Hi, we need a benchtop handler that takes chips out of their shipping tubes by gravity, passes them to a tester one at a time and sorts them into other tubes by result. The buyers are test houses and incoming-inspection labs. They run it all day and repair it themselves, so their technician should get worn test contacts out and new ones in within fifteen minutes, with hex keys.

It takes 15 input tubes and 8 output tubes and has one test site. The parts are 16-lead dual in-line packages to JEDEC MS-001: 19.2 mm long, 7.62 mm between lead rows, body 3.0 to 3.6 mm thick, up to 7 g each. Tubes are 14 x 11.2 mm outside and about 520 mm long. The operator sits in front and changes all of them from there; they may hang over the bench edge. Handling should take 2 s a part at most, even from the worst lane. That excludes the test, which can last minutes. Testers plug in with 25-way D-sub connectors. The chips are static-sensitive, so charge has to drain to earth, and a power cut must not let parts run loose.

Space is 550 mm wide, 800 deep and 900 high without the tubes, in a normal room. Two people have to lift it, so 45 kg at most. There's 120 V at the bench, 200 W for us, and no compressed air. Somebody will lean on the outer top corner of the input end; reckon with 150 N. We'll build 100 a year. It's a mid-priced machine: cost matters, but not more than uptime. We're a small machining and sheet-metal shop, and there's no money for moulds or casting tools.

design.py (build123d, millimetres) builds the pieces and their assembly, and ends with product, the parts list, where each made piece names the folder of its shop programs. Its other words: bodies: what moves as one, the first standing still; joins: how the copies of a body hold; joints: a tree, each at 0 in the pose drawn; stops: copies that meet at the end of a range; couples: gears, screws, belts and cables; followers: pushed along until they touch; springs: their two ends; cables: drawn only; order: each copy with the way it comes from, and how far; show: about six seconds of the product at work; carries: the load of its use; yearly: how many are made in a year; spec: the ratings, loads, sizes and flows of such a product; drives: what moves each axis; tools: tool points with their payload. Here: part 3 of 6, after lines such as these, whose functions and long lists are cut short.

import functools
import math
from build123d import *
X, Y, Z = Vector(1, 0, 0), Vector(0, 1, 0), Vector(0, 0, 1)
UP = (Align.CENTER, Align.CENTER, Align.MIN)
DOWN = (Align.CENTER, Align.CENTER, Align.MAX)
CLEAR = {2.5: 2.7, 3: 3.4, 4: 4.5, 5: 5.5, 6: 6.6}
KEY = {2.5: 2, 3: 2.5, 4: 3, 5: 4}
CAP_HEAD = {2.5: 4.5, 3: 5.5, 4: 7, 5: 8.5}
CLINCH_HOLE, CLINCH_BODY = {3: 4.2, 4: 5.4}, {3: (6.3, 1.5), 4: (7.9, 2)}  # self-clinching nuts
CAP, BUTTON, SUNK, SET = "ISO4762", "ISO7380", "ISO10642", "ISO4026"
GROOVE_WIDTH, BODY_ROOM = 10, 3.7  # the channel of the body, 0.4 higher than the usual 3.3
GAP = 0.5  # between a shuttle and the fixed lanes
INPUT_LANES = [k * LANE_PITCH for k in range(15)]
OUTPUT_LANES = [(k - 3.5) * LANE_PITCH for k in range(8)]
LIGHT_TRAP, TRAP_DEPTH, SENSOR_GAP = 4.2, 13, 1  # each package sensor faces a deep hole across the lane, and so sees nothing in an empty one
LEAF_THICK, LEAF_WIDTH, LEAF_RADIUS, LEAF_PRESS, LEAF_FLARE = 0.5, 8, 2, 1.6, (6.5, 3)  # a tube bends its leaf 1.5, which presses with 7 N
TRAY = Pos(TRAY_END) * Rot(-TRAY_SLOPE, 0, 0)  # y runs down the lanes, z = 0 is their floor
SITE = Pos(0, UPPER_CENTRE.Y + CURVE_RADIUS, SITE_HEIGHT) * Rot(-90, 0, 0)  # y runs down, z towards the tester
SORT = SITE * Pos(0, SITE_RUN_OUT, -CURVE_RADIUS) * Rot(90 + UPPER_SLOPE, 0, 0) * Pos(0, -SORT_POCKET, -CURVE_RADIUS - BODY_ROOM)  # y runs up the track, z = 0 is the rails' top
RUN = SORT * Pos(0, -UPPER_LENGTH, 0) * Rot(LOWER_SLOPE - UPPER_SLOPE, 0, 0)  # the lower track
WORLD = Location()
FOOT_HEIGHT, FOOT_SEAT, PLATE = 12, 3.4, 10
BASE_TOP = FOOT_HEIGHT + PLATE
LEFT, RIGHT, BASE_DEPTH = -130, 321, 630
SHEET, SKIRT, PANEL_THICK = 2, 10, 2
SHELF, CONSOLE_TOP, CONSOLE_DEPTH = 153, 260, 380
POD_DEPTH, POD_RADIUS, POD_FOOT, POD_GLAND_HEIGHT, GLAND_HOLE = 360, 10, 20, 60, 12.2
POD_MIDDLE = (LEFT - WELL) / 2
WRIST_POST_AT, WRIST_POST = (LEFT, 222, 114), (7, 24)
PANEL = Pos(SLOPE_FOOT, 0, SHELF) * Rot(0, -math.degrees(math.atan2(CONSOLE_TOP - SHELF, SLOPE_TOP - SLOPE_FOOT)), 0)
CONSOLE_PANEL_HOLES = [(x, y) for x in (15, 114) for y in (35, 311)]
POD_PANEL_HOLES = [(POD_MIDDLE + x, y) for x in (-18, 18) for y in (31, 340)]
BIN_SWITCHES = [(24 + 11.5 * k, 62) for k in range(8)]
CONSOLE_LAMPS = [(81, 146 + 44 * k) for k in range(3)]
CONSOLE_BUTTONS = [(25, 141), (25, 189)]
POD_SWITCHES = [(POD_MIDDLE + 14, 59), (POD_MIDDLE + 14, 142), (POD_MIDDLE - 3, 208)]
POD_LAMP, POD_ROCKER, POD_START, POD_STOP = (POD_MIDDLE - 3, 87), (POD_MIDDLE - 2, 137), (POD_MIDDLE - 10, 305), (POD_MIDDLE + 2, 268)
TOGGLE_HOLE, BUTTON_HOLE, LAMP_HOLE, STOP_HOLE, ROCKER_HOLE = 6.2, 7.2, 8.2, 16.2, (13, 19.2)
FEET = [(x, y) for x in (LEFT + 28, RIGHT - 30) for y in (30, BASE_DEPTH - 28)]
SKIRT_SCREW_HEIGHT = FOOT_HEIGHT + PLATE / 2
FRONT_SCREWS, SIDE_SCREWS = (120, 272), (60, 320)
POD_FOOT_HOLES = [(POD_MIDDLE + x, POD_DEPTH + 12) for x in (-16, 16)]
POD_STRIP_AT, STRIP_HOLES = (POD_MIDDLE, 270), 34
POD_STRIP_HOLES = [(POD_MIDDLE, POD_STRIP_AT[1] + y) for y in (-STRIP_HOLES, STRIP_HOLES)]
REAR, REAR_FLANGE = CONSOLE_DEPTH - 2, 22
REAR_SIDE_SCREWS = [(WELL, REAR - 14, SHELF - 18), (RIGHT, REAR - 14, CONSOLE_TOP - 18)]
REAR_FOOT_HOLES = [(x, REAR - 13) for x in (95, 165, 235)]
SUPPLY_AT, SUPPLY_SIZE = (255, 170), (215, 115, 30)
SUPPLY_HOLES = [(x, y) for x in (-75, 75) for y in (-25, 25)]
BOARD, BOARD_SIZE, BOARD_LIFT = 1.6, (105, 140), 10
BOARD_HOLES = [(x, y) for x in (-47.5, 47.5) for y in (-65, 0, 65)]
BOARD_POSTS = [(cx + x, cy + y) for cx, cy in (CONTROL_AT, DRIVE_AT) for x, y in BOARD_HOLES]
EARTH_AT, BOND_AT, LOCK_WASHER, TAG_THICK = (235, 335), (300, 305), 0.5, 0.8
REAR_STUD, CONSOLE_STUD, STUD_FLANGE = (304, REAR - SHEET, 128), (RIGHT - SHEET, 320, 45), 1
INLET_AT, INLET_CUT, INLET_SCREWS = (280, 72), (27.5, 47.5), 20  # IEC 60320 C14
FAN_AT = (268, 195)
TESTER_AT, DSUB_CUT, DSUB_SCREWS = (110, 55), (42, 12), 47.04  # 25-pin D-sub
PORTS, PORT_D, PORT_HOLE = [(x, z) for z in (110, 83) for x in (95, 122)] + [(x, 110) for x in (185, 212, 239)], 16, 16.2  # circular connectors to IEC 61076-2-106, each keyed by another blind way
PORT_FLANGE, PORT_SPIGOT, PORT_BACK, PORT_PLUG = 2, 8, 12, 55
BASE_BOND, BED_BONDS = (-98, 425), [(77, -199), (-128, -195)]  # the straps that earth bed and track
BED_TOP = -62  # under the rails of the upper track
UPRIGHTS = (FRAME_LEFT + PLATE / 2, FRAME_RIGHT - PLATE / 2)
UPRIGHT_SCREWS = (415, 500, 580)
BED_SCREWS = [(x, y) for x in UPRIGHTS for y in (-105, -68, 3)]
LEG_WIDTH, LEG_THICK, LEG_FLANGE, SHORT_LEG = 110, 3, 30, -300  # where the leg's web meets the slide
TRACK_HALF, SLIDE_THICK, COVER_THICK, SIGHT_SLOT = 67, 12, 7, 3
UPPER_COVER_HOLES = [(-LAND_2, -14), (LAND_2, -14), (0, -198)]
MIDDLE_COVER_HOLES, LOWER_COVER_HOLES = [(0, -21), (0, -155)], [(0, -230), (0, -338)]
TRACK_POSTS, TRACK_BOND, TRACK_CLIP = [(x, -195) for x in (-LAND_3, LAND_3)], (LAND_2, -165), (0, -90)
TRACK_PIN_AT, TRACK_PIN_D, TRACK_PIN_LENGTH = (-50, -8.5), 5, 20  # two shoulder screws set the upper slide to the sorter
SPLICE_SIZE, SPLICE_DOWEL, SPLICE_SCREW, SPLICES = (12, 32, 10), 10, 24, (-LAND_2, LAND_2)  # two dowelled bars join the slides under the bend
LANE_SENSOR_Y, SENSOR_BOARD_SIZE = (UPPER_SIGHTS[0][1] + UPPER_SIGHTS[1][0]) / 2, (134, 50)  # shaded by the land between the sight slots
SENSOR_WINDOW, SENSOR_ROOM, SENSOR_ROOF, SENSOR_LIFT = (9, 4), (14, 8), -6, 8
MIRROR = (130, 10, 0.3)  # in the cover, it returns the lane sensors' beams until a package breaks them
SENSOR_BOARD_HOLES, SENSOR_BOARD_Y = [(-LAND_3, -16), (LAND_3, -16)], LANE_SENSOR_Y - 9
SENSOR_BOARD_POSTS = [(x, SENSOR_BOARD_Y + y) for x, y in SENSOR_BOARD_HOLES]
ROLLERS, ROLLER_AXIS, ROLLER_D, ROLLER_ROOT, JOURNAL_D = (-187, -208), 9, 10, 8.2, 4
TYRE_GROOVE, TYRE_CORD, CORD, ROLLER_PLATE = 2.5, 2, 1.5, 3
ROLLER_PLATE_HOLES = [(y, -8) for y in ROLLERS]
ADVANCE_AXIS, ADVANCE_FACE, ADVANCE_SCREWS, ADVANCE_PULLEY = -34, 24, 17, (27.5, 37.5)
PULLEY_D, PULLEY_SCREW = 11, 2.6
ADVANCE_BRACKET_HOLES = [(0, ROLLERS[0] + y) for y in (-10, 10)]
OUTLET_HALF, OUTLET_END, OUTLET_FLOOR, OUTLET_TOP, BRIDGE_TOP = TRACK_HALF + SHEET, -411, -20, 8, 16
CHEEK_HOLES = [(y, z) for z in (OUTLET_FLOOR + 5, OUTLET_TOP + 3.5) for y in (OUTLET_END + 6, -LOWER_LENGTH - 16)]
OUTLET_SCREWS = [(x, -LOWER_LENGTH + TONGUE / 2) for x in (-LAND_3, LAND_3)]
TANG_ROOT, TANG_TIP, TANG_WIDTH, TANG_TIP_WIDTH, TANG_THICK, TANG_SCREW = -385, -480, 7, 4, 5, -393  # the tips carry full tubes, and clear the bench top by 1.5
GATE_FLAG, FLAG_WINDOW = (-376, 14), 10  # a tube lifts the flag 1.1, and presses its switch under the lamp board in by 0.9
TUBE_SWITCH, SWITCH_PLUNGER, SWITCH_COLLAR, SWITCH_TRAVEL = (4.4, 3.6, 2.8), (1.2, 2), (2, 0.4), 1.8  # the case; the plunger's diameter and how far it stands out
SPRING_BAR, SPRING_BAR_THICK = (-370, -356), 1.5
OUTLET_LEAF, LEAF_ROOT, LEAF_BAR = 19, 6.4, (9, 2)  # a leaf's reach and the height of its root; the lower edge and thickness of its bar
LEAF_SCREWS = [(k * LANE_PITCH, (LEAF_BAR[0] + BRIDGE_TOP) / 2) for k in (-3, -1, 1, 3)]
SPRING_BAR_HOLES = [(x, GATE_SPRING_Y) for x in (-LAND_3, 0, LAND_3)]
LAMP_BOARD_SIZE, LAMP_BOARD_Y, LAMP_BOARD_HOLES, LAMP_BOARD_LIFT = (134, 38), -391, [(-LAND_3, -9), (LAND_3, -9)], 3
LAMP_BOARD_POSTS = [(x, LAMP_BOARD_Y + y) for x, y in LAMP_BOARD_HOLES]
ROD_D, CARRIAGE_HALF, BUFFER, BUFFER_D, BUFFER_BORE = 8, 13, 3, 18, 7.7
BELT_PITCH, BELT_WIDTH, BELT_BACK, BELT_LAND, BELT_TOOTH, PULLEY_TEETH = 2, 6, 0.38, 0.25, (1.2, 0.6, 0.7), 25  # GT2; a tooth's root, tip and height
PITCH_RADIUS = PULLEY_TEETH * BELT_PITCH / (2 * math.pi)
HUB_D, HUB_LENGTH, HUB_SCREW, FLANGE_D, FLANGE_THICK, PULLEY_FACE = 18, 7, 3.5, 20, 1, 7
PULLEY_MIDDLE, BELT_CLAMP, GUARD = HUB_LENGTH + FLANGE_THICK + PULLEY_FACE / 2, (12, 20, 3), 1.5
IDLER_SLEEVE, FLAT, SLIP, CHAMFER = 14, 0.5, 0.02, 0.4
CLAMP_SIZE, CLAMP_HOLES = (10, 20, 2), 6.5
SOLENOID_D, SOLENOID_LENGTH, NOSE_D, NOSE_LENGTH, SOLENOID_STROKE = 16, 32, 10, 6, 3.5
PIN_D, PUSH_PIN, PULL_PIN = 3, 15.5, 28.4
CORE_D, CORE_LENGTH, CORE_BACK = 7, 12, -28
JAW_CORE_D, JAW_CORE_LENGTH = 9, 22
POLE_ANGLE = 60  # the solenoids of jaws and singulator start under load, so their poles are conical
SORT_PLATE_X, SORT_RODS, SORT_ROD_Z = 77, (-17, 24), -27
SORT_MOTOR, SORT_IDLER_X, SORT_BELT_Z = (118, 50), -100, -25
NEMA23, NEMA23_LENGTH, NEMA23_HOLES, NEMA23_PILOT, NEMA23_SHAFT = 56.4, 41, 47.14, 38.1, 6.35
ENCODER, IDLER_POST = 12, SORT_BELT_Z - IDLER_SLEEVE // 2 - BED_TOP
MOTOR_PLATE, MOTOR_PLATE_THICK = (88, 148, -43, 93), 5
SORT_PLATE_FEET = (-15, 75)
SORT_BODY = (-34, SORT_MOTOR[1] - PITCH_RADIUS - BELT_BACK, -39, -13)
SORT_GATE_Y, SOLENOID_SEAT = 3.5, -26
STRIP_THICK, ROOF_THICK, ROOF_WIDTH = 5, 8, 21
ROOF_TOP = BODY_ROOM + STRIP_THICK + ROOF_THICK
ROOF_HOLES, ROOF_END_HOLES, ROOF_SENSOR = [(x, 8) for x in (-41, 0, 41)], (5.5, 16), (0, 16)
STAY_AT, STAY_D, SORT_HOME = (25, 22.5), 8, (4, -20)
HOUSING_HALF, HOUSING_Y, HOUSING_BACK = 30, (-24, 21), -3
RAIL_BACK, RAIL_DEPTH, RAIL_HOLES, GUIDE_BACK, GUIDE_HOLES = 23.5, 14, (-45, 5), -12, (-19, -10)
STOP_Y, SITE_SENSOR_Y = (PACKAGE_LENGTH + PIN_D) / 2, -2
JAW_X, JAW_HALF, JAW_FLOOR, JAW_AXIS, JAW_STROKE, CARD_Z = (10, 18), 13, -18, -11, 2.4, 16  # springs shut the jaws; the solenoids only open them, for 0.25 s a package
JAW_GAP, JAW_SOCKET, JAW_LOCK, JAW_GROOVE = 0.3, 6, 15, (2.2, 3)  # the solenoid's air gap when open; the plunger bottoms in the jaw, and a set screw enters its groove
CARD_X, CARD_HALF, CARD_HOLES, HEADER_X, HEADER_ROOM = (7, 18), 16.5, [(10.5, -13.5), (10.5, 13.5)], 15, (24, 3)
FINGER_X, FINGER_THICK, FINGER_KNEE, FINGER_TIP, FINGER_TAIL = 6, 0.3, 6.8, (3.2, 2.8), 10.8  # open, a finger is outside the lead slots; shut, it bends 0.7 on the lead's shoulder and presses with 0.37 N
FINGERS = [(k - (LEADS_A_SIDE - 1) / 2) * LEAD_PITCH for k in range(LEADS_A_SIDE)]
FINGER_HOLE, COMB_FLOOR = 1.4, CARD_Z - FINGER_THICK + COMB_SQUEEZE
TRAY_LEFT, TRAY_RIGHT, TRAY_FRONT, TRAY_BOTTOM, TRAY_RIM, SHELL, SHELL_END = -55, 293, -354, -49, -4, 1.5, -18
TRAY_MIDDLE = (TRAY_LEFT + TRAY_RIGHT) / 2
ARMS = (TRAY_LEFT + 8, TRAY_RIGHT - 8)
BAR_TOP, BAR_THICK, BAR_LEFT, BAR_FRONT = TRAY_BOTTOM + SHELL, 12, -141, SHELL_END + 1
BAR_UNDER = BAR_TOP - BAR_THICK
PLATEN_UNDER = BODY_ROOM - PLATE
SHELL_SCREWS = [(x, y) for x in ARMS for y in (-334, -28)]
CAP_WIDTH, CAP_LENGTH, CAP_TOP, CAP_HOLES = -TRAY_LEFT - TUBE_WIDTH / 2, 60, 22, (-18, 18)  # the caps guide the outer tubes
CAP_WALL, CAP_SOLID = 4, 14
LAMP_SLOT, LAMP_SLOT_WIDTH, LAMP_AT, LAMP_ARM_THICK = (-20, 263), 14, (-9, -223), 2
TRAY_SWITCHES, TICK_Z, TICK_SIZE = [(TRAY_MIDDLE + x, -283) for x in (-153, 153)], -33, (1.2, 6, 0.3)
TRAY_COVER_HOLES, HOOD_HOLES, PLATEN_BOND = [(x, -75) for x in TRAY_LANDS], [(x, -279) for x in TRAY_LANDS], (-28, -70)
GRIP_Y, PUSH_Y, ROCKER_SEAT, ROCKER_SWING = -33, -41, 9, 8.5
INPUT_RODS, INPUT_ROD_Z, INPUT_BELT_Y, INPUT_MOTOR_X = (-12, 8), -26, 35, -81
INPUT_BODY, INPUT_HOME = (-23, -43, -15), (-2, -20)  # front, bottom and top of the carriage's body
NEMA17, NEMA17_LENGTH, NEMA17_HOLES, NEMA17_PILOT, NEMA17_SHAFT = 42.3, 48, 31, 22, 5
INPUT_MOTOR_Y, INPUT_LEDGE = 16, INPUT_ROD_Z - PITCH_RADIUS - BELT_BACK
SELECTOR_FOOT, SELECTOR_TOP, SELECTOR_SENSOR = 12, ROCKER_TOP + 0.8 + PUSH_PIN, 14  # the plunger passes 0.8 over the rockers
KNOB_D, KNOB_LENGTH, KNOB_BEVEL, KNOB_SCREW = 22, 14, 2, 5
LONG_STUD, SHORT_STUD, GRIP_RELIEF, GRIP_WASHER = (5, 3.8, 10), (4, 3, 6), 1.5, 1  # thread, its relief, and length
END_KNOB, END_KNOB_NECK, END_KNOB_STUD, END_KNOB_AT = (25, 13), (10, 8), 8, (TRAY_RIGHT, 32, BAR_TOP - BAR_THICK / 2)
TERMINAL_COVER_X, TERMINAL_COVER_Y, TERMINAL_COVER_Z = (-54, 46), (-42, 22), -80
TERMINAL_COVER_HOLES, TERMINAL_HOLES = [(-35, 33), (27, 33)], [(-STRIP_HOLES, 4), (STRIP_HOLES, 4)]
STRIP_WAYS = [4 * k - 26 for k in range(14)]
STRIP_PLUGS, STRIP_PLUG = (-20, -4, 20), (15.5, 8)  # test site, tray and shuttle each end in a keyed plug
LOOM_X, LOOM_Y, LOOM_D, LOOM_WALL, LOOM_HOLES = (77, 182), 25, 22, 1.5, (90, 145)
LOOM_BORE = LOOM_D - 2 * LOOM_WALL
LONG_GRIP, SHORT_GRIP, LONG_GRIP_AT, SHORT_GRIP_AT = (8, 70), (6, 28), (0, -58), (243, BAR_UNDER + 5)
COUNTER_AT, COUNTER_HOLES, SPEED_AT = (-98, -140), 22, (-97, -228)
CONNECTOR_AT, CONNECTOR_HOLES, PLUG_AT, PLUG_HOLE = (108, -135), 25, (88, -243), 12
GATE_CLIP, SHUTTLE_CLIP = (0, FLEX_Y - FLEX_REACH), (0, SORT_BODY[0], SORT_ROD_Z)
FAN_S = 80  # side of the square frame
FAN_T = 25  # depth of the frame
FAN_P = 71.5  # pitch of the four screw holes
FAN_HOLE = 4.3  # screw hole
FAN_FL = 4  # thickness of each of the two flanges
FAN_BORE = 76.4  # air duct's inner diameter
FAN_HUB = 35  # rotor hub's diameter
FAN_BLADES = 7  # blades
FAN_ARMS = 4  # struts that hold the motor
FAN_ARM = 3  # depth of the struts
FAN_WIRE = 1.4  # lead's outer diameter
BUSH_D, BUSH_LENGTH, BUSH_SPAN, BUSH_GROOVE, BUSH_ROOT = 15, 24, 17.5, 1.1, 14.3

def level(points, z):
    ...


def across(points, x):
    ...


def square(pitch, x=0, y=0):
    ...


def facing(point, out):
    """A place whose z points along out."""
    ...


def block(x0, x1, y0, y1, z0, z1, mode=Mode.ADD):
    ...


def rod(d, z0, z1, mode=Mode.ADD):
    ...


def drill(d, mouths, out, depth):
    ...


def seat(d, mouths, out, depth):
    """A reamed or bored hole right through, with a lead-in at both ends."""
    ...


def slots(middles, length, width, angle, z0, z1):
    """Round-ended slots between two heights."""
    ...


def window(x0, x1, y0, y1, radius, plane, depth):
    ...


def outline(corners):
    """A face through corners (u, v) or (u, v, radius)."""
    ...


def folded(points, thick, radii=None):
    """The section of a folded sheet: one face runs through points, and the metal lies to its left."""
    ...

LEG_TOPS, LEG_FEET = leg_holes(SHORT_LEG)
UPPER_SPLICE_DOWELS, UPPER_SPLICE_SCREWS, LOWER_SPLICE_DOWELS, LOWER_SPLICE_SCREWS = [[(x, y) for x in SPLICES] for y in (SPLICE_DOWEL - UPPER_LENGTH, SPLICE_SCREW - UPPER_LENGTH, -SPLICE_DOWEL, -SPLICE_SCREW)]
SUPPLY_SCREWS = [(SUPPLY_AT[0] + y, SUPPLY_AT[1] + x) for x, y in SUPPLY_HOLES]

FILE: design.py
def make_tray_shell():  # rims, corners, rear edge and slot are broken by EDGE_BREAK after folding
    knee, flat = TRAY_FRONT + 2 * SHELL, TRAY_RIGHT - TRAY_LEFT - 4 * SHELL
    with BuildPart() as shell:
        with BuildSketch(Plane.XZ.offset(-SHELL_END)):
            add(folded([(TRAY_LEFT, TRAY_RIM), (TRAY_LEFT, TRAY_BOTTOM), (TRAY_RIGHT, TRAY_BOTTOM), (TRAY_RIGHT, TRAY_RIM)], SHELL))
        extrude(amount=SHELL_END - knee - GAP)
        with BuildSketch(Plane.YZ.offset(TRAY_MIDDLE)):
            add(folded([(TRAY_FRONT, TRAY_RIM), (TRAY_FRONT, TRAY_BOTTOM), (knee + 2, TRAY_BOTTOM)], SHELL))
        extrude(amount=flat / 2 - GAP, both=True)
        block(TRAY_LEFT, TRAY_RIGHT, TRAY_FRONT, TRAY_FRONT + SHELL, TRAY_BOTTOM + 2 * SHELL + 2, TRAY_RIM)  # the front closes over the sides
        slots([(sum(LAMP_SLOT) / 2, LAMP_AT[1])], LAMP_SLOT[1] - LAMP_SLOT[0], LAMP_SLOT_WIDTH, 0, TRAY_BOTTOM, BAR_TOP)
        drill(CLEAR[4], level(SHELL_SCREWS, TRAY_BOTTOM), -Z, SHELL)
        drill(TOGGLE_HOLE, level(TRAY_SWITCHES, TRAY_BOTTOM), -Z, SHELL)
        with BuildSketch(Plane.XZ.offset(-TRAY_FRONT)):  # a tick under each lane
            with Locations(*[(x, TICK_Z) for x in INPUT_LANES]):
                Rectangle(*TICK_SIZE[:2])
        extrude(amount=-TICK_SIZE[2], mode=Mode.SUBTRACT)
    return shell.part


def make_tray_cap():
    holes = [(ARMS[0] - TRAY_LEFT, y) for y in CAP_HOLES]
    with BuildPart() as cap:
        with BuildSketch(Plane.XY.offset(TRAY_RIM)):
            add(outline([(0, -CAP_LENGTH / 2, 1.5), (CAP_WIDTH, -CAP_LENGTH / 2, 5.5), (CAP_WIDTH, CAP_LENGTH / 2, 5.5), (0, CAP_LENGTH / 2, 1.5)]))
        extrude(amount=CAP_TOP - TRAY_RIM)
        window(CAP_SOLID, CAP_WIDTH - CAP_WALL, CAP_WALL - CAP_LENGTH / 2, CAP_LENGTH / 2 - CAP_WALL, 6.5, Plane.XY.offset(TRAY_RIM), CAP_TOP - TRAY_RIM - CAP_WALL)  # hollow
        drill(CLEAR[4], level(holes, CAP_TOP), Z, CAP_TOP - TRAY_RIM)
        drill(8, level(holes, CAP_TOP), Z, 4.5)
    return cap.part


def make_terminal_cover():
    (x0, x1), (front, back), foot = TERMINAL_COVER_X, TERMINAL_COVER_Y, BAR_UNDER - SHEET
    with BuildPart() as cover:
        with BuildSketch(Plane.YZ.offset(x0)):
            add(folded([(front, TRAY_BOTTOM - 1), (front, TERMINAL_COVER_Z), (back, TERMINAL_COVER_Z), (back, foot), (back + 19, foot)], SHEET))
        extrude(amount=x1 - x0)
        drill(CLEAR[4], level(TERMINAL_COVER_HOLES, BAR_UNDER), Z, SHEET)
        drill(CLEAR[5], [(LONG_GRIP_AT[0], front, LONG_GRIP_AT[1])], -Y, SHEET)
    return cover.part


def make_loom_tube():
    holes = [(x, 0, -LOOM_D / 2) for x in LOOM_HOLES]
    with BuildPart() as tube:
        with BuildSketch(Plane.YZ.offset(LOOM_X[0])):
            Circle(LOOM_D / 2)
            Circle(LOOM_BORE / 2, mode=Mode.SUBTRACT)
        extrude(amount=LOOM_X[1] - LOOM_X[0])
        drill(CLEAR[4], holes, -Z, LOOM_D)
        drill(8, holes, -Z, LOOM_D / 2)  # lets the screw and its key in
    return tube.part


def grip_pin(d, length, size, relief, stud):
    with BuildPart() as pin:
        rod(d, 0, length)
        rod(size, -stud, -GRIP_RELIEF)
        rod(relief, -GRIP_RELIEF, 0)
        chamfer(pin.edges().group_by(Axis.Z)[0] + pin.edges().group_by(Axis.Z)[-1], 0.5)
    return pin.part


def make_long_grip():
    return grip_pin(*LONG_GRIP, *LONG_STUD)


def make_short_grip():
    return grip_pin(*SHORT_GRIP, *SHORT_STUD)


def make_end_knob():
    (d, length), (neck_d, neck) = END_KNOB, END_KNOB_NECK
    with BuildPart() as knob:
        rod(d, neck, neck + length)
        rod(neck_d, 0, neck)
        rod(5, -END_KNOB_STUD, -GRIP_RELIEF)
        rod(3.8, -GRIP_RELIEF, 0)  # the thread's relief
        chamfer(knob.edges().filter_by(GeomType.CIRCLE).filter_by(lambda e: e.radius > neck_d), 1)
        chamfer(knob.edges().group_by(Axis.Z)[0], 0.5)
    return knob.part


def make_knob():
    with BuildPart() as knob:
        rod(KNOB_D, 0, KNOB_LENGTH)
        chamfer(knob.edges().group_by(Axis.Z)[-1], KNOB_BEVEL)
        seat(NEMA17_SHAFT + SLIP, [(0, 0, KNOB_LENGTH)], Z, KNOB_LENGTH)
        drill(3, [(0, KNOB_D / 2, KNOB_SCREW)], Y, KNOB_D / 2)
    return knob.part


# ==== Circuit boards, bare
def bare_board(size, holes):
    with BuildPart() as board:
        with BuildSketch():
            Rectangle(*size)
            with Locations(*holes):
                Circle(1.6, mode=Mode.SUBTRACT)
        extrude(amount=BOARD)
    return board.part


def make_control_board():
    return bare_board(BOARD_SIZE, BOARD_HOLES)


def make_drive_board():
    return bare_board(BOARD_SIZE, BOARD_HOLES)


def make_sensor_board():
    return bare_board(SENSOR_BOARD_SIZE, SENSOR_BOARD_HOLES)


def make_lamp_board():
    return bare_board(LAMP_BOARD_SIZE, LAMP_BOARD_HOLES)


def make_contact_card():
    with BuildPart() as card:
        block(*CARD_X, -CARD_HALF, CARD_HALF, 0, BOARD)
        drill(CLEAR[2.5], level(CARD_HOLES, BOARD), Z, BOARD)
        drill(FINGER_HOLE, [(FINGER_TAIL, y, BOARD) for y in FINGERS], Z, BOARD)
    return card.part


# ==== Bought parts, to their catalogue sizes; each seats on z = 0
def hexagon(flats, z0, z1, mode=Mode.ADD):
    with BuildSketch(Plane.XY.offset(z0)) as section:
        RegularPolygon(flats / 2, 6, major_radius=False)
    extrude(section.sketch, amount=z1 - z0, mode=mode)


def ring(outer, bore, z0, z1):
    with BuildPart() as sleeve:
        rod(outer, z0, z1)
        rod(bore, z0, z1, Mode.SUBTRACT)
    return sleeve.part


def pin(d, length):
    with BuildPart() as bar:
        rod(d, 0, length)
        chamfer(bar.edges().filter_by(GeomType.CIRCLE), d / 10)
    return bar.part


def nut(flats, d, height):
    with BuildPart() as body:
        hexagon(flats, 0, height)
        rod(d, 0, height, Mode.SUBTRACT)
    return body.part


def clinch_nut(d):
    outer, height = CLINCH_BODY[d]
    with BuildPart() as body:
        rod(outer, 0, height)
        rod(CLINCH_HOLE[d], -0.9, 0)
        rod(d, -0.9, height, Mode.SUBTRACT)
    return body.part


def make_weld_stud():
    with BuildPart() as stud:
        rod(5.5, 0, STUD_FLANGE)
        rod(4, 0, 8)
    return stud.part


@functools.cache
def screw(standard, d, length):
    r = d / 2
    head = {CAP: [(r, 0), (CAP_HEAD[d] / 2, 0), (CAP_HEAD[d] / 2, 0.9 * d), (0.45 * CAP_HEAD[d], d), (0, d)],
            BUTTON: [(r, 0), (0.95 * d, 0), (0.95 * d, 0.08 * d), (0.75 * d, 0.35 * d), (0.39 * d, 0.55 * d), (0, 0.55 * d)],
            SUNK: [(r, -0.62 * d), (1.12 * d, 0), (0, 0)], SET: [(r, 0), (0, 0)]}[standard]
    top, key = head[-1][1], KEY[d] * {CAP: 1, BUTTON: 0.8, SUNK: 0.8, SET: 0.6}[standard]
    with BuildPart() as body:
        with BuildSketch(Plane.XZ):
            Polygon((0, -length), (0.38 * d, -length), (r, 0.12 * d - length), *head, align=None)
        revolve(axis=Axis.Z)
        hexagon(key, top - 0.4 * d, top, Mode.SUBTRACT)
    return body.part


def standoff(d, length):
    """A hexagon post: the stud points down, the top is tapped."""
    with BuildPart() as post:
        hexagon(CAP_HEAD[d], 0, length)
        rod(d, -2 * d, 0)
        rod(d, length - 2.5 * d + (d == 3), length, Mode.SUBTRACT)
    return post.part


def make_rubber_foot():
    with BuildPart() as foot:
        Cone(10.5, 12.5, FOOT_HEIGHT, align=DOWN)
        rod(5.3, -FOOT_HEIGHT, 0, Mode.SUBTRACT)
        rod(11, -FOOT_HEIGHT, -FOOT_SEAT, Mode.SUBTRACT)
    return foot.part

def make_power_supply():
    length, width, height = SUPPLY_SIZE
    with BuildPart() as supply:
        Box(*SUPPLY_SIZE, align=UP)
        block(length / 2 - 17, length / 2, -width / 2, width / 2, 10, height, Mode.SUBTRACT)
        block(length / 2 - 16, length / 2 - 2, -44, 44, 10, 22)  # the row of terminals
        drill(6, [(length / 2 - 9, 9.5 * k, 22) for k in range(-4, 5)], Z, 2)
        slots([(-90 + 12 * k, 0) for k in range(15)], 90, 4, 90, height - 1, height)
        drill(4, level(SUPPLY_HOLES, 0), -Z, 5.5)
    return supply.part


def make_mains_inlet():
    with BuildPart() as inlet:
        with BuildSketch():
            add(outline([(-15.5, -25.7, 2), (15.5, -25.7, 2), (28, 0, 5), (15.5, 25.7, 2), (-15.5, 25.7, 2), (-28, 0, 5)]))
        extrude(amount=3)
        with BuildSketch():
            RectangleRounded(INLET_CUT[0] - 0.4, INLET_CUT[1] - 0.4, 1.5)
        extrude(amount=-24)
        block(-12, 12, -21.5, -5.5, -13, 3, Mode.SUBTRACT)
        with Locations((-7, -15.5, 0), (7, -15.5, 0), (0, -11.5, 0)):
            block(-1, 1, -2, 2, -13, -1)
        block(-11, 11, -3.5, 4, 3, 3.6)  # fuse drawer
        block(-9, 9, 8, 20, 3, 6)  # rocker
        drill(CLEAR[3], [(s * INLET_SCREWS, 0, 3) for s in (-1, 1)], Z, 3)
    return inlet.part


def make_fan_frame():
    with BuildPart() as frame:
        with BuildSketch(Plane.XY, Plane.XY.offset(FAN_T - FAN_FL)):
            RectangleRounded(FAN_S, FAN_S, (FAN_S - FAN_P) * 0.42)
        extrude(amount=FAN_FL)
        with Locations((0, 0, FAN_T / 2)):
            Cylinder(FAN_S / 2 - 0.2, FAN_T)
            Cylinder(FAN_BORE / 2, FAN_T, mode=Mode.SUBTRACT)
        with Locations((0, 0, FAN_ARM / 2)):
            Cylinder(FAN_HUB / 2, FAN_ARM)  # motor's base, with the circuit board inside
        reach = (FAN_BORE + 1 - FAN_HUB) / 2 + 1
        for k in range(FAN_ARMS):
            with Locations(Location((0, 0, 0), (0, 0, 360 / FAN_ARMS * k - 90)) * Location((FAN_HUB / 2 - 1 + reach / 2, 0, FAN_ARM / 2))):
                Box(reach, 2 * FAN_WIRE + 1.4, FAN_ARM)
        with Locations(*[(x, y, FAN_T / 2) for x in (-FAN_P / 2, FAN_P / 2) for y in (-FAN_P / 2, FAN_P / 2)]):
            Cylinder(FAN_HOLE / 2, FAN_T, mode=Mode.SUBTRACT)
        with Locations((0, -FAN_HUB / 2 + 1 - FAN_S / 2, FAN_WIRE / 2)):
            Box(2 * FAN_WIRE + 0.1, FAN_S, FAN_WIRE + 0.1, mode=Mode.SUBTRACT)  # the leads' channel, out through the flange
    return frame.part


def make_fan_rotor():
    low, high = FAN_ARM + 0.4, FAN_T - 0.5
    tall, tip = high - low - 0.8, FAN_BORE / 2 - 0.012 * FAN_S - 0.1
    with BuildPart() as blade:
        for r, lean in ((FAN_HUB / 2 - 0.6, 48), (tip + 2, 28)):
            c, s = math.cos(math.radians(lean)), math.sin(math.radians(lean))
            half = tall / s / 2 * 0.94
            with BuildSketch(Plane((r, 0, (low + high) / 2), (0, c, s), (1, 0, 0))):
                with BuildLine():
                    ThreePointArc((-half, 0), (0, half * 0.14 + 0.5 + FAN_S / 150), (half, 0))
                    ThreePointArc((half, 0), (0, half * 0.14), (-half, 0))
                make_face()
        loft()
        with Locations((0, 0, (low + high) / 2)):
            Cylinder(tip, high - low, mode=Mode.INTERSECT)
    with BuildPart() as rotor:
        with Locations((0, 0, (low + high) / 2)):
            Cylinder(FAN_HUB / 2, high - low)
        fillet(rotor.edges().group_by(Axis.Z)[-1], FAN_HUB * 0.04)
        for k in range(FAN_BLADES):
            add(blade.part.rotate(Axis.Z, 360 / FAN_BLADES * k))
    return rotor.part


def make_fan_leads():
    start, end = -FAN_HUB / 2 + 0.9, -FAN_S / 2 - 12
    with BuildPart() as leads:
        with Locations(*[Location((x, (start + end) / 2, FAN_WIRE / 2), (90, 0, 0)) for x in (-FAN_WIRE / 2, FAN_WIRE / 2)]):
            Cylinder(FAN_WIRE / 2 - 0.02, start - end)
    return leads.part


def make_ball_bush():
    with BuildPart() as bush:
        rod(BUSH_D, 0, BUSH_LENGTH)
        chamfer(bush.edges().filter_by(GeomType.CIRCLE), 0.3)
        with Locations(*[(0, 0, (BUSH_LENGTH + s * (BUSH_SPAN - BUSH_GROOVE)) / 2) for s in (-1, 1)]):  # grooves for retaining rings
            Cylinder(BUSH_D, BUSH_GROOVE, mode=Mode.SUBTRACT)
            Cylinder(BUSH_ROOT / 2, BUSH_GROOVE)
        with Locations((0, 0, 0), (0, 0, BUSH_LENGTH)):  # the end seals lie a little inside the sleeve
            Cylinder(6.1, 0.9, mode=Mode.SUBTRACT)
        rod(ROD_D + 0.04, 0, BUSH_LENGTH, Mode.SUBTRACT)
    return bush.part


def make_dsub_socket():
    with BuildPart() as socket:
        with BuildSketch():
            RectangleRounded(53, 12.6, 1)
        extrude(amount=1)
        with BuildSketch(Plane.XY.offset(-9)):
            add(outline([(-19.6, 4.2, 2), (19.6, 4.2, 2), (18.1, -4.2, 2), (-18.1, -4.2, 2)]))
        extrude(amount=16)
        drill(1.1, [(2.77 * (k - 6), 1.4, 7) for k in range(13)] + [(2.77 * (k - 5.5), -1.4, 7) for k in range(12)], Z, 4)
        drill(3.1, [(s * DSUB_SCREWS / 2, 0, 1) for s in (-1, 1)], Z, 1)
    return socket.part


def make_cable_gland():
    with BuildPart() as gland:
        rod(12, -8, 5.5)
        hexagon(15, 0, 3.5)
        rod(16.6, 5.5, 22)
        chamfer(gland.edges().group_by(Axis.Z)[-1], 2.5)
        rod(7, -8, 22, Mode.SUBTRACT)
    return gland.part


def make_port_socket():
    with BuildPart() as socket:
        rod(PORT_D, -PORT_BACK, PORT_FLANGE + PORT_SPIGOT)
        rod(20, 0, PORT_FLANGE)
    return socket.part


def make_port_plug():
    with BuildPart() as body:
        rod(19, PORT_FLANGE, 16)  # the screwed ring
        rod(17, 16, 44)
        rod(13, 44, PORT_PLUG)  # the cable's clamp
        rod(PORT_D, PORT_FLANGE, PORT_FLANGE + PORT_SPIGOT + 1, Mode.SUBTRACT)
    return body.part


def make_wrist_post():
    d, length = WRIST_POST
    with BuildPart() as body:
        hexagon(d, 0, 8)
        rod(d, 8, length)
        rod(4, 0, 7.5, Mode.SUBTRACT)
        rod(4.2, 10, length, Mode.SUBTRACT)  # takes the strap's 4 mm plug
    return body.part


def make_track_pin():
    with BuildPart() as body:
        rod(9, 0, 4)
        rod(TRACK_PIN_D - 0.01, -TRACK_PIN_LENGTH, 0)
        rod(4, -TRACK_PIN_LENGTH - 8, -TRACK_PIN_LENGTH)
        hexagon(2.5, 2, 4, Mode.SUBTRACT)
    return body.part


def make_mirror_strip():
    with BuildPart() as foil:
        Box(*MIRROR, align=UP)
    return foil.part


def make_loom_bush():
    with BuildPart() as bush:
        rod(LOOM_D, 0, 1.5)
        rod(LOOM_BORE, -4, 0)
        rod(LOOM_BORE - 2, -4, 1.5, Mode.SUBTRACT)
    return bush.part


def earth_tag(d):
    with BuildPart() as tag:
        rod(2 * d, 0, TAG_THICK)
        block(0, 10, -2, 2, 0, TAG_THICK)
        block(9, 18, -2.2, 2.2, 0, 4.4)
        rod(d + 0.3, 0, TAG_THICK, Mode.SUBTRACT)
    return tag.part


def make_toggle_switch():
    with BuildPart() as switch:
        block(-6.6, 6.6, -4, 4, -9.7, 0)
        with Locations((-4.7, 0), (0, 0), (4.7, 0)):
            block(-0.4, 0.4, -1, 1, -13.9, -9.7)
        rod(6, 0, 8)
        with Locations((0, 0, 8)):
            Cone(1.1, 1.5, 9, align=UP)
    return switch.part


def make_push_button():
    with BuildPart() as button:
        rod(9.5, -10, 0)
        with Locations((-2.5, 0), (2.5, 0)):
            block(-0.3, 0.3, -1, 1, -15, -10)
        rod(7, 0, 5.5)
        rod(4, 5.5, 10)
    return button.part


def make_rocker_switch():
    with BuildPart() as switch:
        block(-9.5, 9.5, -6.35, 6.35, -11, 0)
        block(-3.9, 3.9, -2.4, 2.4, -17.1, -11)
        block(-10.5, 10.5, -7.5, 7.5, 0, 2)
        with BuildSketch(Plane.XZ):
            add(outline([(-8.3, 2), (8.3, 2), (8.3, 5.1), (-8.3, 3)]))
        extrude(amount=5, both=True)
    return switch.part


def panel_unit(barrel, behind, bezel, cap, height):
    """A lamp or button in a threaded barrel."""
    with BuildPart() as unit:
        rod(barrel, -behind, 0)
        rod(bezel, 0, 1.5)
        rod(cap, 1.5, height)
        fillet(unit.edges().group_by(Axis.Z)[-1], min(cap / 3, height - 1.6))
    return unit.part


def stepper(size, length, pilot, shaft, corner):
    with BuildPart() as motor:
        Box(size, size, length, align=DOWN)
        chamfer(motor.edges().filter_by(Axis.Z), corner)
        rod(pilot, 0, 1.6)
        rod(shaft + 0.1, -length, 1.6, Mode.SUBTRACT)
    return motor.part


def make_input_motor():
    with BuildPart() as motor:
        add(stepper(NEMA17, NEMA17_LENGTH, NEMA17_PILOT, NEMA17_SHAFT, 4.5))
        drill(3, level(square(NEMA17_HOLES), 0), Z, 4.5)
    return motor.part


def make_input_motor_shaft():
    rear, r = -NEMA17_LENGTH - KNOB_LENGTH - 2, NEMA17_SHAFT / 2
    with BuildPart() as shaft:
        rod(NEMA17_SHAFT, rear, 24)
        block(-r, r, -r, FLAT - r, 6, 24, Mode.SUBTRACT)
        block(-r, r, -r, FLAT - r, rear, -NEMA17_LENGTH - 2, Mode.SUBTRACT)
    return shaft.part


def make_sort_motor():
    with BuildPart() as motor:
        add(stepper(NEMA23, NEMA23_LENGTH, NEMA23_PILOT, NEMA23_SHAFT, 4))
        with Locations(*square(NEMA23)):
            block(-9.5, 9.5, -9.5, 9.5, -NEMA23_LENGTH, -5, Mode.SUBTRACT)  # room for the screws' heads
        drill(5.1, level(square(NEMA23_HOLES), 0), Z, 5)
        rod(36, -NEMA23_LENGTH - ENCODER, -NEMA23_LENGTH)
    return motor.part


def make_sort_motor_shaft():
    r = NEMA23_SHAFT / 2
    with BuildPart() as shaft:
        rod(NEMA23_SHAFT, 0.1 - NEMA23_LENGTH, 21)
        block(-r, r, r - FLAT, r, 6, 21, Mode.SUBTRACT)
    return shaft.part


def make_advance_motor():
    with BuildPart() as motor:
        rod(25, -22, 0)
        rod(24.4, -56, -22)
        rod(7, 0, 2.5)
        rod(4.1, -10, 2.5, Mode.SUBTRACT)
        drill(3, [(s * ADVANCE_SCREWS / 2, 0, 0) for s in (-1, 1)], Z, 5)
    return motor.part


def make_advance_motor_shaft():
    with BuildPart() as shaft:
        rod(4, -9.9, 13)
        block(-2, 2, -2, FLAT - 2, 3.5, 13, Mode.SUBTRACT)
    return shaft.part


def tooth_gap():
    """The groove for one tooth of the belt, from the land at v = 0 down."""
    root, tip, height = BELT_TOOTH
    return outline([(-root / 2 - 0.1, 0.1), (-tip / 2 - 0.1, -height - 0.05), (tip / 2 + 0.1, -height - 0.05), (root / 2 + 0.1, 0.1)])


def toothed_rim(middle):
    """The teeth and flanges of a pulley; one groove looks along y."""
    with BuildSketch(Plane.XY.offset(middle)) as teeth:
        Circle(PITCH_RADIUS - BELT_LAND)
        with Locations(*[Rot(0, 0, 360 * k / PULLEY_TEETH) * Pos(0, PITCH_RADIUS - BELT_LAND) for k in range(PULLEY_TEETH)]):
            add(tooth_gap(), mode=Mode.SUBTRACT)
    extrude(teeth.sketch, amount=PULLEY_FACE / 2, both=True)
    for s in (-1, 1):
        rod(FLANGE_D, middle + s * PULLEY_FACE / 2, middle + s * (PULLEY_FACE / 2 + FLANGE_THICK))


def belt_pulley(bore):
    with BuildPart() as pulley:
        rod(HUB_D, 0, HUB_LENGTH)
        toothed_rim(PULLEY_MIDDLE)
        rod(bore + SLIP, 0, 2 * PULLEY_MIDDLE, Mode.SUBTRACT)
        drill(3, [(0, HUB_D / 2, HUB_SCREW)], Y, HUB_D / 2)
    return pulley.part


def make_idler_wheel():
    with BuildPart() as wheel:
        toothed_rim(IDLER_SLEEVE / 2)
        rod(6.1, 0, IDLER_SLEEVE, Mode.SUBTRACT)
    return wheel.part


def make_belt_clamp():  # its teeth take six of the belt's
    length, width, thick = BELT_CLAMP
    land = BELT_BACK + BELT_LAND - 0.03
    with BuildPart() as plate:
        Box(length, width, thick, align=UP)
        block(-length / 2, length / 2, -PULLEY_FACE / 2, PULLEY_FACE / 2, 0, land, Mode.SUBTRACT)
        with BuildSketch(Plane((0, 0, land), x_dir=X, z_dir=Y)):
            with GridLocations(BELT_PITCH, 0, length // BELT_PITCH + 1, 1):
                add(tooth_gap())
        extrude(amount=PULLEY_FACE / 2, both=True, mode=Mode.SUBTRACT)
        drill(CLEAR[3], [(0, s * CLAMP_HOLES, thick) for s in (-1, 1)], Z, thick)
    return plate.part


def make_idler_sleeve():
    with BuildPart() as sleeve:
        rod(6, 0, IDLER_SLEEVE)
        rod(7.5, 0, 2.2)
        rod(7.5, IDLER_SLEEVE - 2.2, IDLER_SLEEVE)
        rod(4.1, 0, IDLER_SLEEVE, Mode.SUBTRACT)
    return sleeve.part


def toothed_belt(span):
    with BuildPart() as belt:
        with BuildSketch():
            with Locations((span / 2, 0)):
                SlotCenterToCenter(span, 2 * (PITCH_RADIUS + BELT_BACK))
                SlotCenterToCenter(span, 2 * (PITCH_RADIUS - BELT_LAND), mode=Mode.SUBTRACT)
        extrude(amount=BELT_WIDTH / 2, both=True)
    return belt.part


def round_belt(span):
    r = (ROLLER_ROOT + CORD) / 2
    with BuildPart() as belt:
        with BuildLine():
            Line((0, r), (span, r))
            ThreePointArc((span, r), (span + r, 0), (span, -r))
            Line((span, -r), (0, -r))
            ThreePointArc((0, -r), (-r, 0), (0, r))
        with BuildSketch(Plane((0, r, 0), x_dir=Z, z_dir=X)):
            Circle(CORD / 2)
        sweep()
    return belt.part


def make_roller_tyre():
    with BuildPart() as tyre:
        Torus((ROLLER_ROOT + TYRE_CORD) / 2, TYRE_CORD / 2)
    return tyre.part


def guide_rod(length):
    with BuildPart() as bar:
        add(pin(ROD_D - 0.01, length))
        drill(5, [(0, 0, length)], Z, 12)
        drill(5, [(0, 0, 0)], -Z, 12)
    return bar.part


def solenoid_core(back, d, length, pole, play=0):
    """A conical pole is at the front (1) or at the back (-1); with 0 both ends are flat."""
    cone = (d - PIN_D) / 2 / math.tan(math.radians(POLE_ANGLE / 2))
    low, high = back + (cone if pole < 0 else 0), back + length - (cone if pole > 0 else 0)
    with BuildPart() as core:
        rod(d + play, low, high)
        if pole:
            with Locations(facing((0, 0, high if pole > 0 else low), Z * pole)):
                Cone((d + play) / 2, (PIN_D + play) / 2, cone, align=UP)
    return core.part


def solenoid_case(d=SOLENOID_D, length=SOLENOID_LENGTH, core_d=CORE_D, core_length=CORE_LENGTH, pole=0):
    with BuildPart() as case:
        rod(d, -length, 0)
        chamfer(case.edges().group_by(Axis.Z)[0], 1)
        rod(NOSE_D, 0, NOSE_LENGTH)
        add(solenoid_core(CORE_BACK, core_d, core_length + SOLENOID_STROKE, pole, 0.1), mode=Mode.SUBTRACT)
        rod(PIN_D + 0.1, CORE_BACK, NOSE_LENGTH, Mode.SUBTRACT)
    return case.part


def plunger(core, tip, core_d=CORE_D, core_length=CORE_LENGTH, pole=0):
    with BuildPart() as body:
        add(solenoid_core(core, core_d, core_length, pole))
        rod(PIN_D, core, tip)
        chamfer(body.edges().group_by(Axis.Z)[-1], 0.3)
    return body.part


def make_jaw_plunger():
    groove, (root, width) = HOUSING_HALF - JAW_LOCK, JAW_GROOVE
    with BuildPart() as body:
        add(plunger(CORE_BACK + JAW_STROKE + JAW_GAP, HOUSING_HALF - JAW_X[1] + JAW_SOCKET, JAW_CORE_D, JAW_CORE_LENGTH, pole=-1))
        add(ring(2 * PIN_D, root, groove - width / 2, groove + width / 2), mode=Mode.SUBTRACT)
    return body.part


def make_grip_plunger():
    with BuildPart() as body:
        rod(3, 2, 14)
        rod(1.4, 0, 2)
        block(-0.25, 0.25, -2, 2, 13, 14, Mode.SUBTRACT)
    return body.part


def make_lane_lamp():
    with BuildPart() as lamp:
        rod(5.8, 0, 1)
        rod(5, 1, 8.6)
        fillet(lamp.edges().group_by(Axis.Z)[-1], 2.4)
        block(-1.5, 1.5, -0.25, 0.25, -4, 0)
    return lamp.part


def make_clamping_lever():
    with BuildPart() as lever:
        for x, z, w, h in ((0, 11, 4, 3), (12, 16, 3.5, 2.6), (32, 22, 4.2, 2.5)):
            with BuildSketch(Plane((x, 0, z), x_dir=Y, z_dir=X)):
                Ellipse(w, h)
        loft()
        rod(10, 0, 4)
        with Locations((0, 0, 4)):
            Cone(6.5, 5.8, 13, align=UP)
        rod(6, -16, 0)
    return lever.part


def make_tube_switch():
    (width, length, height), d, (collar, lip) = TUBE_SWITCH, SWITCH_PLUNGER[0], SWITCH_COLLAR
    with BuildPart() as case:
        block(-width / 2, width / 2, -length / 2, length / 2, 0, height)
        rod(d + 0.1, height - lip, height, Mode.SUBTRACT)
        rod(collar + 0.1, height - 2 * lip - SWITCH_TRAVEL, height - lip, Mode.SUBTRACT)
    return case.part


def make_tube_switch_plunger():
    height, (d, out), (collar, lip) = TUBE_SWITCH[2], SWITCH_PLUNGER, SWITCH_COLLAR
    with BuildPart() as plunger:
        rod(collar, height - 2 * lip, height - lip)
        rod(d, height - lip, height + out)
        fillet(plunger.edges().sort_by(Axis.Z)[-1], d / 3)
    return plunger.part


def make_speed_pot():
    with BuildPart() as body:
        rod(22, -18, 0)
        rod(NOSE_D, 0, PLATE + 1)
        rod(NEMA17_SHAFT + 0.1, -5, PLATE + 1, Mode.SUBTRACT)
    return body.part


def make_speed_pot_shaft():
    r = NEMA17_SHAFT / 2
    with BuildPart() as shaft:
        rod(NEMA17_SHAFT, -4.9, PLATE + 2 + KNOB_LENGTH)
        block(-r, r, r - FLAT, r, PLATE + 2, PLATE + 2 + KNOB_LENGTH, Mode.SUBTRACT)
    return shaft.part


def make_counter():
    with BuildPart() as counter:
        block(-18, 18, -COUNTER_HOLES - 5, COUNTER_HOLES + 5, 0, 2)
        block(-21, 21, -16, 16, 2, 28)
        block(-15, 15, -10, 1, 27, 28, Mode.SUBTRACT)  # the figures' window
        drill(3, [(x, 11, 28) for x in (-14, 14)], Z, 3)
        block(-18, 18, 8, 14, 22, 25, Mode.SUBTRACT)
        drill(CLEAR[3], [(0, s * COUNTER_HOLES, 2) for s in (-1, 1)], Z, 2)
    return counter.part


def make_counter_reset():
    with BuildPart() as bar:
        block(-21, 21, 8, 14, 28, 32)
        fillet(bar.edges().group_by(Axis.Z)[-1], 1.5)
        with Locations((-14, 11), (14, 11)):
            rod(3, 25, 28)
        block(-18, 18, 8, 14, 22, 25)
    return bar.part


def make_sensor_socket():
    with BuildPart() as socket:
        block(-8, 8, -CONNECTOR_HOLES - 5, CONNECTOR_HOLES + 5, 0, 2)
        block(-8, 24, -17, -7, 2, 18)
        drill(CLEAR[3], [(0, s * CONNECTOR_HOLES, 2) for s in (-1, 1)], Z, 2)
    return socket.part


def make_sensor_plug():
    with BuildPart() as hood:
        with BuildSketch(Plane.XY.offset(2)):
            add(outline([(22, -7), (22, 14, 3), (-8, 14), (-12, 30, 4), (-29, 30, 4), (-29, -7, 4)]))
        extrude(amount=18)
    return hood.part


def make_loom_plug():
    with BuildPart() as plug:
        block(-PLUG_HOLE - 4, PLUG_HOLE + 4, -4, 4, 0, 2)
        block(-7, 7, -11, 11, 0, 18)
        chamfer(plug.edges().group_by(Axis.Z)[-1], 2)
        drill(CLEAR[3], [(s * PLUG_HOLE, 0, 2) for s in (-1, 1)], Z, 2)
    return plug.part


def plug_noses(places, mode):
    with Locations(*[(x, 0) for x in places]):
        block(1 - STRIP_PLUG[0] / 2, STRIP_PLUG[0] / 2 - 1, 3, 9, 4, 10, mode)


def make_terminal_strip():
    reach = STRIP_HOLES
    with BuildPart() as strip:
        block(-reach - 4, reach + 4, -9, 9, 0, 2)
        block(4 - reach, reach - 4, -9, 9, 2, 14)
        drill(3, [(x, y, 14) for x in STRIP_WAYS for y in (-5, 5)], Z, 3)
        drill(CLEAR[3], [(s * reach, 0, 2) for s in (-1, 1)], Z, 2)
        plug_noses(STRIP_PLUGS, Mode.SUBTRACT)
    return strip.part


def make_strip_plug():
    width, depth = STRIP_PLUG
    with BuildPart() as body:
        block(-width / 2, width / 2, 9, 9 + depth, 3, 13)
        plug_noses([0], Mode.ADD)
    return body.part


def cable_clip(reach, axis):
    with BuildPart() as clip:
        block(-5, reach, -5, 5, 0, 2)
        with Locations(facing((reach, 0, axis), Y)):
            Cylinder(axis, 10)
            Cylinder(axis - 1, 10, mode=Mode.SUBTRACT)
        drill(CLEAR[4], [(0, 0, 2)], Z, 2)
    return clip.part


# ==== Screws: standard, thread, length, station, where the heads bear, and the way they face
# Medium thread lock goes on every thread of the shuttles, jaws, rotors and idlers, and on the solenoids' noses and the potentiometer
def on_rear(points, y):
    return [(x, y, z) for x, z in points]


def pair(middle, reach):
    return [(middle[0] + s * reach, middle[1]) for s in (-1, 1)]


SORT_SPAN, INPUT_SPAN = 2 * (SORT_PLATE_X + PLATE), ARMS[1] - ARMS[0] + PLATE
INPUT_MOTOR = TRAY * facing((INPUT_MOTOR_X, INPUT_MOTOR_Y, INPUT_ROD_Z), Y)
INPUT_PULLEY = TRAY * facing((INPUT_MOTOR_X, INPUT_BELT_Y - PULLEY_MIDDLE, INPUT_ROD_Z), Y) * Rot(0, 0, 180)
INPUT_KNOB = TRAY * facing((INPUT_MOTOR_X, INPUT_MOTOR_Y - NEMA17_LENGTH - 2, INPUT_ROD_Z), -Y)
INPUT_IDLER = TRAY * facing((ARMS[1], INPUT_BELT_Y - IDLER_SLEEVE / 2, INPUT_ROD_Z), Y) * Rot(0, 0, 180)
SORT_MOTOR_AT = SORT * facing((*SORT_MOTOR, MOTOR_PLATE_THICK - SLIDE_THICK), -Z)
SORT_PULLEY = SORT * facing((*SORT_MOTOR, SORT_BELT_Z + PULLEY_MIDDLE), -Z)
SORT_IDLER = SORT * Pos(SORT_IDLER_X, SORT_MOTOR[1], SORT_BELT_Z - IDLER_SLEEVE / 2) * Rot(0, 0, 180)
INPUT_BELT_SPAN, SORT_BELT_SPAN = ARMS[1] - INPUT_MOTOR_X, SORT_MOTOR[0] - SORT_IDLER_X
ADVANCE_MOTOR = RUN * facing((ADVANCE_FACE, ROLLERS[0], ADVANCE_AXIS), X)
ADVANCE_WHEEL = RUN * facing((ADVANCE_PULLEY[0], ROLLERS[0], ADVANCE_AXIS), X)
SPEED_POT, SPEED_KNOB = SORT * Pos(*SPEED_AT, BED_TOP - PLATE), SORT * Pos(*SPEED_AT, BED_TOP + 2)
SINGULATOR = TRAY * facing((0, PUSH_Y, SELECTOR_TOP), -Z)
OPENERS = [SITE * facing((s * HOUSING_HALF, 0, JAW_AXIS), X * -s) for s in (-1, 1)]  # left jaw, right jaw
PULLERS = [SITE * Pos(0, STOP_Y, SOLENOID_SEAT), SORT * Pos(0, SORT_GATE_Y, SOLENOID_SEAT)]  # test stop, shuttle gate
JAWS = [SITE * Rot(0, 0, 180), SITE]
SENSORS = [TRAY * Pos(0, SELECTOR_SENSOR, BODY_ROOM + GAP), TRAY * facing((ARMS[1] - PLATE / 2 - BUFFER / 2, *INPUT_HOME), X), SITE * facing((0, SITE_SENSOR_Y, -SENSOR_GAP), -Z),
           SORT * Pos(*ROOF_SENSOR, BODY_ROOM + GAP), SORT * facing((BUFFER / 2 - SORT_PLATE_X, *SORT_HOME), -X)]
SENSOR_NUTS = [SELECTOR_FOOT - BODY_ROOM - GAP, PLATE + BUFFER / 2, -GUIDE_BACK - SENSOR_GAP, ROOF_TOP - BODY_ROOM - GAP, PLATE + BUFFER / 2]
POD_STRIP = Pos(*POD_STRIP_AT, BASE_TOP) * Rot(0, 0, 90)
HEAD_STRIP, POD_GLAND = TRAY * facing((0, TERMINAL_HOLES[0][1], BAR_UNDER), -Z), facing((POD_MIDDLE, POD_DEPTH, POD_GLAND_HEIGHT), Y)
PORT_PLACES, WRIST_STUD = [facing(p, Y) for p in on_rear(PORTS, REAR)], facing(WRIST_POST_AT, -X)
FLEX_CLIPS = [SORT * Pos(*GATE_CLIP, BED_TOP) * Rot(0, 0, 90), SORT * facing(SHUTTLE_CLIP, -Y) * Rot(0, 0, 90)]
TRACK_CLIP_PLACE = RUN * facing((*TRACK_CLIP, -SLIDE_THICK), -Z)
POD_TOP, CONSOLE_FACE = Pos(0, 0, SHELF + PANEL_THICK), PANEL * Pos(0, 0, PANEL_THICK)
LAMPS = [CONSOLE_FACE * Pos(*p) for p in CONSOLE_LAMPS] + [POD_TOP * Pos(*POD_LAMP)]
SWITCH_SEATS = [RUN * facing((x, GATE_FLAG[0], BRIDGE_TOP + LAMP_BOARD_LIFT), -Z) for x in OUTPUT_LANES]
TOGGLES = [CONSOLE_FACE * Pos(*p) * Rot(0, 0, 90) for p in BIN_SWITCHES] + [POD_TOP * Pos(*p) * Rot(0, 0, 90) for p in POD_SWITCHES] + [TRAY * facing(p, -Z) for p in level(TRAY_SWITCHES, TRAY_BOTTOM)]
BUTTONS = [CONSOLE_FACE * Pos(*p) for p in CONSOLE_BUTTONS] + [POD_TOP * Pos(*POD_START)]
FAN_PLACE = facing((FAN_AT[0], REAR - SHEET, FAN_AT[1]), -Y)
EARTHS = [Pos(*EARTH_AT, BASE_TOP), Pos(*BOND_AT, BASE_TOP) * Rot(0, 0, 90)]  # the first takes the earth of inlet and supply; paint and anodising are masked under both screws and both studs
STUDS = [Plane(REAR_STUD, x_dir=-Z, z_dir=-Y).location, Plane(CONSOLE_STUD, x_dir=Z, z_dir=-X).location]
TAGS = [place * Pos(0, 0, LOCK_WASHER) for place in EARTHS] + [place * Pos(0, 0, STUD_FLANGE + LOCK_WASHER) for place in STUDS]
BONDS = [place * Pos(0, 0, LOCK_WASHER) for place in (  # base, bed, upper slide, platen, and under the bed; faces that are screwed together are masked from the anodising
    Pos(*BASE_BOND, BASE_TOP), SORT * Pos(*BED_BONDS[0], BED_TOP) * Rot(0, 0, 90), SORT * facing((*TRACK_BOND, -SLIDE_THICK), -Z), TRAY * facing((*PLATEN_BOND, PLATEN_UNDER), -Z) * Rot(0, 0, -90),
    SORT * facing((*BED_BONDS[1], BED_TOP - PLATE), -Z))]
SITE_BOND = SITE * facing((0, GUIDE_HOLES[0], SOLENOID_SEAT), -Z) * Rot(0, 0, 180)  # the guide stands in the insulating housing, and is earthed by its screw
GRIP_PLACE = TRAY * facing((LONG_GRIP_AT[0], TERMINAL_COVER_Y[0], LONG_GRIP_AT[1]), -Y)
SCREWS = {
    "Foot screw": (CAP, 5, 12, WORLD, level(FEET, FOOT_HEIGHT - FOOT_SEAT), -Z),
    "Supply screw": (CAP, 4, 14, WORLD, level(SUPPLY_SCREWS, FOOT_HEIGHT), -Z),
    "Board screw": (BUTTON, 3, 6, WORLD, level(BOARD_POSTS, BASE_TOP + BOARD_LIFT + BOARD), Z),
    "Earth screw": (BUTTON, 4, 8, WORLD, level([EARTH_AT, BOND_AT], BASE_TOP + LOCK_WASHER + TAG_THICK), Z),
    **{f"{name} bond screw": (BUTTON, 4, 8, place, [(0, 0, TAG_THICK)], Z) for name, place in zip(("Base", "Bed", "Slide", "Platen"), BONDS)},
    "Long bond screw": (BUTTON, 4, 16, SORT, level(BED_BONDS[1:], BED_TOP), Z),
    "Pod strip screw": (BUTTON, 3, 8, WORLD, level(POD_STRIP_HOLES, BASE_TOP + 2), Z),
    "Rear panel screw": (BUTTON, 4, 8, WORLD, level(REAR_FOOT_HOLES, BASE_TOP + SHEET), Z),
    "Fan screw": (BUTTON, 4, 10, WORLD, on_rear(square(FAN_P, *FAN_AT), REAR), Y),
    "Inlet screw": (BUTTON, 3, 8, WORLD, on_rear(pair(INLET_AT, INLET_SCREWS), REAR + 3), Y),
    "Tester socket screw": (BUTTON, 3, 6, WORLD, on_rear(pair(TESTER_AT, DSUB_SCREWS / 2), REAR + 1), Y),
    "Pod foot screw": (BUTTON, 4, 8, WORLD, level(POD_FOOT_HOLES, BASE_TOP + SHEET), Z),
    "Front skirt screw": (BUTTON, 3, 8, WORLD, [(x, 0, SKIRT_SCREW_HEIGHT) for x in (POD_MIDDLE, *FRONT_SCREWS)], -Y),
    "Side skirt screw": (BUTTON, 3, 8, WORLD, [(RIGHT, y, SKIRT_SCREW_HEIGHT) for y in SIDE_SCREWS], X),
    "Left console screw": (BUTTON, 3, 6, WORLD, REAR_SIDE_SCREWS[:1], -X),
    "Right console screw": (BUTTON, 3, 6, WORLD, REAR_SIDE_SCREWS[1:], X),
    "Pod panel screw": (BUTTON, 3, 6, POD_TOP, level(POD_PANEL_HOLES, 0), Z),
    "Console panel screw": (BUTTON, 3, 6, CONSOLE_FACE, level(CONSOLE_PANEL_HOLES, 0), Z),
    "Upright screw": (CAP, 5, 20, WORLD, [(x, y, FOOT_HEIGHT) for x in UPRIGHTS for y in UPRIGHT_SCREWS], -Z),
    "Bed screw": (CAP, 5, 20, SORT, level(BED_SCREWS, BED_TOP), Z),
    "Leg foot screw": (CAP, 4, 16, WORLD, level(LEG_FEET, FOOT_HEIGHT), -Z),
    "Leg top screw": (BUTTON, 4, 12, RUN, level(LEG_TOPS, -SLIDE_THICK - LEG_THICK), -Z),
    "Track post screw": (BUTTON, 4, 16, SORT, level(TRACK_POSTS, BED_TOP - PLATE), -Z),
    "Upper splice screw": (CAP, 4, 20, SORT, level(UPPER_SPLICE_SCREWS, -SLIDE_THICK - SPLICE_SIZE[2]), -Z),
    "Lower splice screw": (CAP, 4, 20, RUN, level(LOWER_SPLICE_SCREWS, -SLIDE_THICK - SPLICE_SIZE[2]), -Z),
    "Track clip screw": (BUTTON, 4, 8, TRACK_CLIP_PLACE, [(0, 0, 2)], Z),
    "Upper cover screw": (CAP, 3, 16, SORT, level(UPPER_COVER_HOLES, COVER_THICK), Z),
    "Lower cover screw": (CAP, 3, 16, RUN, level(MIDDLE_COVER_HOLES + LOWER_COVER_HOLES, COVER_THICK), Z),

    "Sensor board screw": (BUTTON, 3, 6, SORT, level(SENSOR_BOARD_POSTS, -SLIDE_THICK - SENSOR_LIFT - BOARD), -Z),
    "Left roller plate screw": (SUNK, 3, 10, RUN, across(ROLLER_PLATE_HOLES, -TRACK_HALF - ROLLER_PLATE), -X),
    "Right roller plate screw": (SUNK, 3, 10, RUN, across(ROLLER_PLATE_HOLES, TRACK_HALF + ROLLER_PLATE), X),
    "Advance bracket screw": (BUTTON, 4, 8, RUN, level(ADVANCE_BRACKET_HOLES, -SLIDE_THICK - SHEET), -Z),
    "Advance motor screw": (BUTTON, 3, 6, ADVANCE_MOTOR, level(pair((0, 0), ADVANCE_SCREWS / 2), SHEET), Z),
    "Advance pulley screw": (SET, 3, 4, ADVANCE_WHEEL, [(0, FLAT - 6, PULLEY_SCREW)], -Y),
    "Outlet screw": (BUTTON, 4, 16, RUN, level(OUTLET_SCREWS, OUTLET_FLOOR), -Z),
    "Tang screw": (CAP, 3, 14, RUN, [(x, TANG_SCREW, OUTLET_FLOOR) for x in OUTPUT_LANES], -Z),
    "Left cheek screw": (BUTTON, 3, 6, RUN, across(CHEEK_HOLES, -OUTLET_HALF), -X),
    "Right cheek screw": (BUTTON, 3, 6, RUN, across(CHEEK_HOLES, OUTLET_HALF), X),
    "Spring bar screw": (BUTTON, 3, 8, RUN, level(SPRING_BAR_HOLES, BRIDGE_TOP + SPRING_BAR_THICK), Z),
    "Outlet clip screw": (BUTTON, 3, 8, RUN, [(x, OUTLET_END - LEAF_THICK - LEAF_BAR[1], z) for x, z in LEAF_SCREWS], -Y),
    "Lamp board screw": (BUTTON, 3, 10, RUN, level(LAMP_BOARD_POSTS, BRIDGE_TOP + LAMP_BOARD_LIFT + BOARD), Z),
    "Sort plate screw": (CAP, 5, 20, SORT, [(s * (SORT_PLATE_X + PLATE / 2), y, BED_TOP - PLATE) for s in (-1, 1) for y in SORT_PLATE_FEET], -Z),
    "Left sort rod screw": (BUTTON, 5, 10, SORT, [(-SORT_SPAN / 2, y, SORT_ROD_Z) for y in SORT_RODS], -X),
    "Right sort rod screw": (BUTTON, 5, 10, SORT, [(SORT_SPAN / 2, y, SORT_ROD_Z) for y in SORT_RODS], X),
    "Left stay screw": (BUTTON, 4, 16, SORT, across([STAY_AT], -SORT_SPAN / 2), -X),
    "Right stay screw": (BUTTON, 4, 16, SORT, across([STAY_AT], SORT_SPAN / 2), X),
    "Left roof screw": (BUTTON, 3, 16, SORT, [(-SORT_SPAN / 2, y, ROOF_TOP - ROOF_THICK / 2) for y in ROOF_END_HOLES], -X),
    "Right roof screw": (BUTTON, 3, 16, SORT, [(SORT_SPAN / 2, y, ROOF_TOP - ROOF_THICK / 2) for y in ROOF_END_HOLES], X),
    "Roof strip screw": (BUTTON, 3, 12, SORT, level(ROOF_HOLES, ROOF_TOP), Z),
    "Sort clamp screw": (BUTTON, 3, 8, SORT, [(0, SORT_BODY[1] + BELT_CLAMP[2], SORT_BELT_Z + s * CLAMP_HOLES) for s in (-1, 1)], Y),
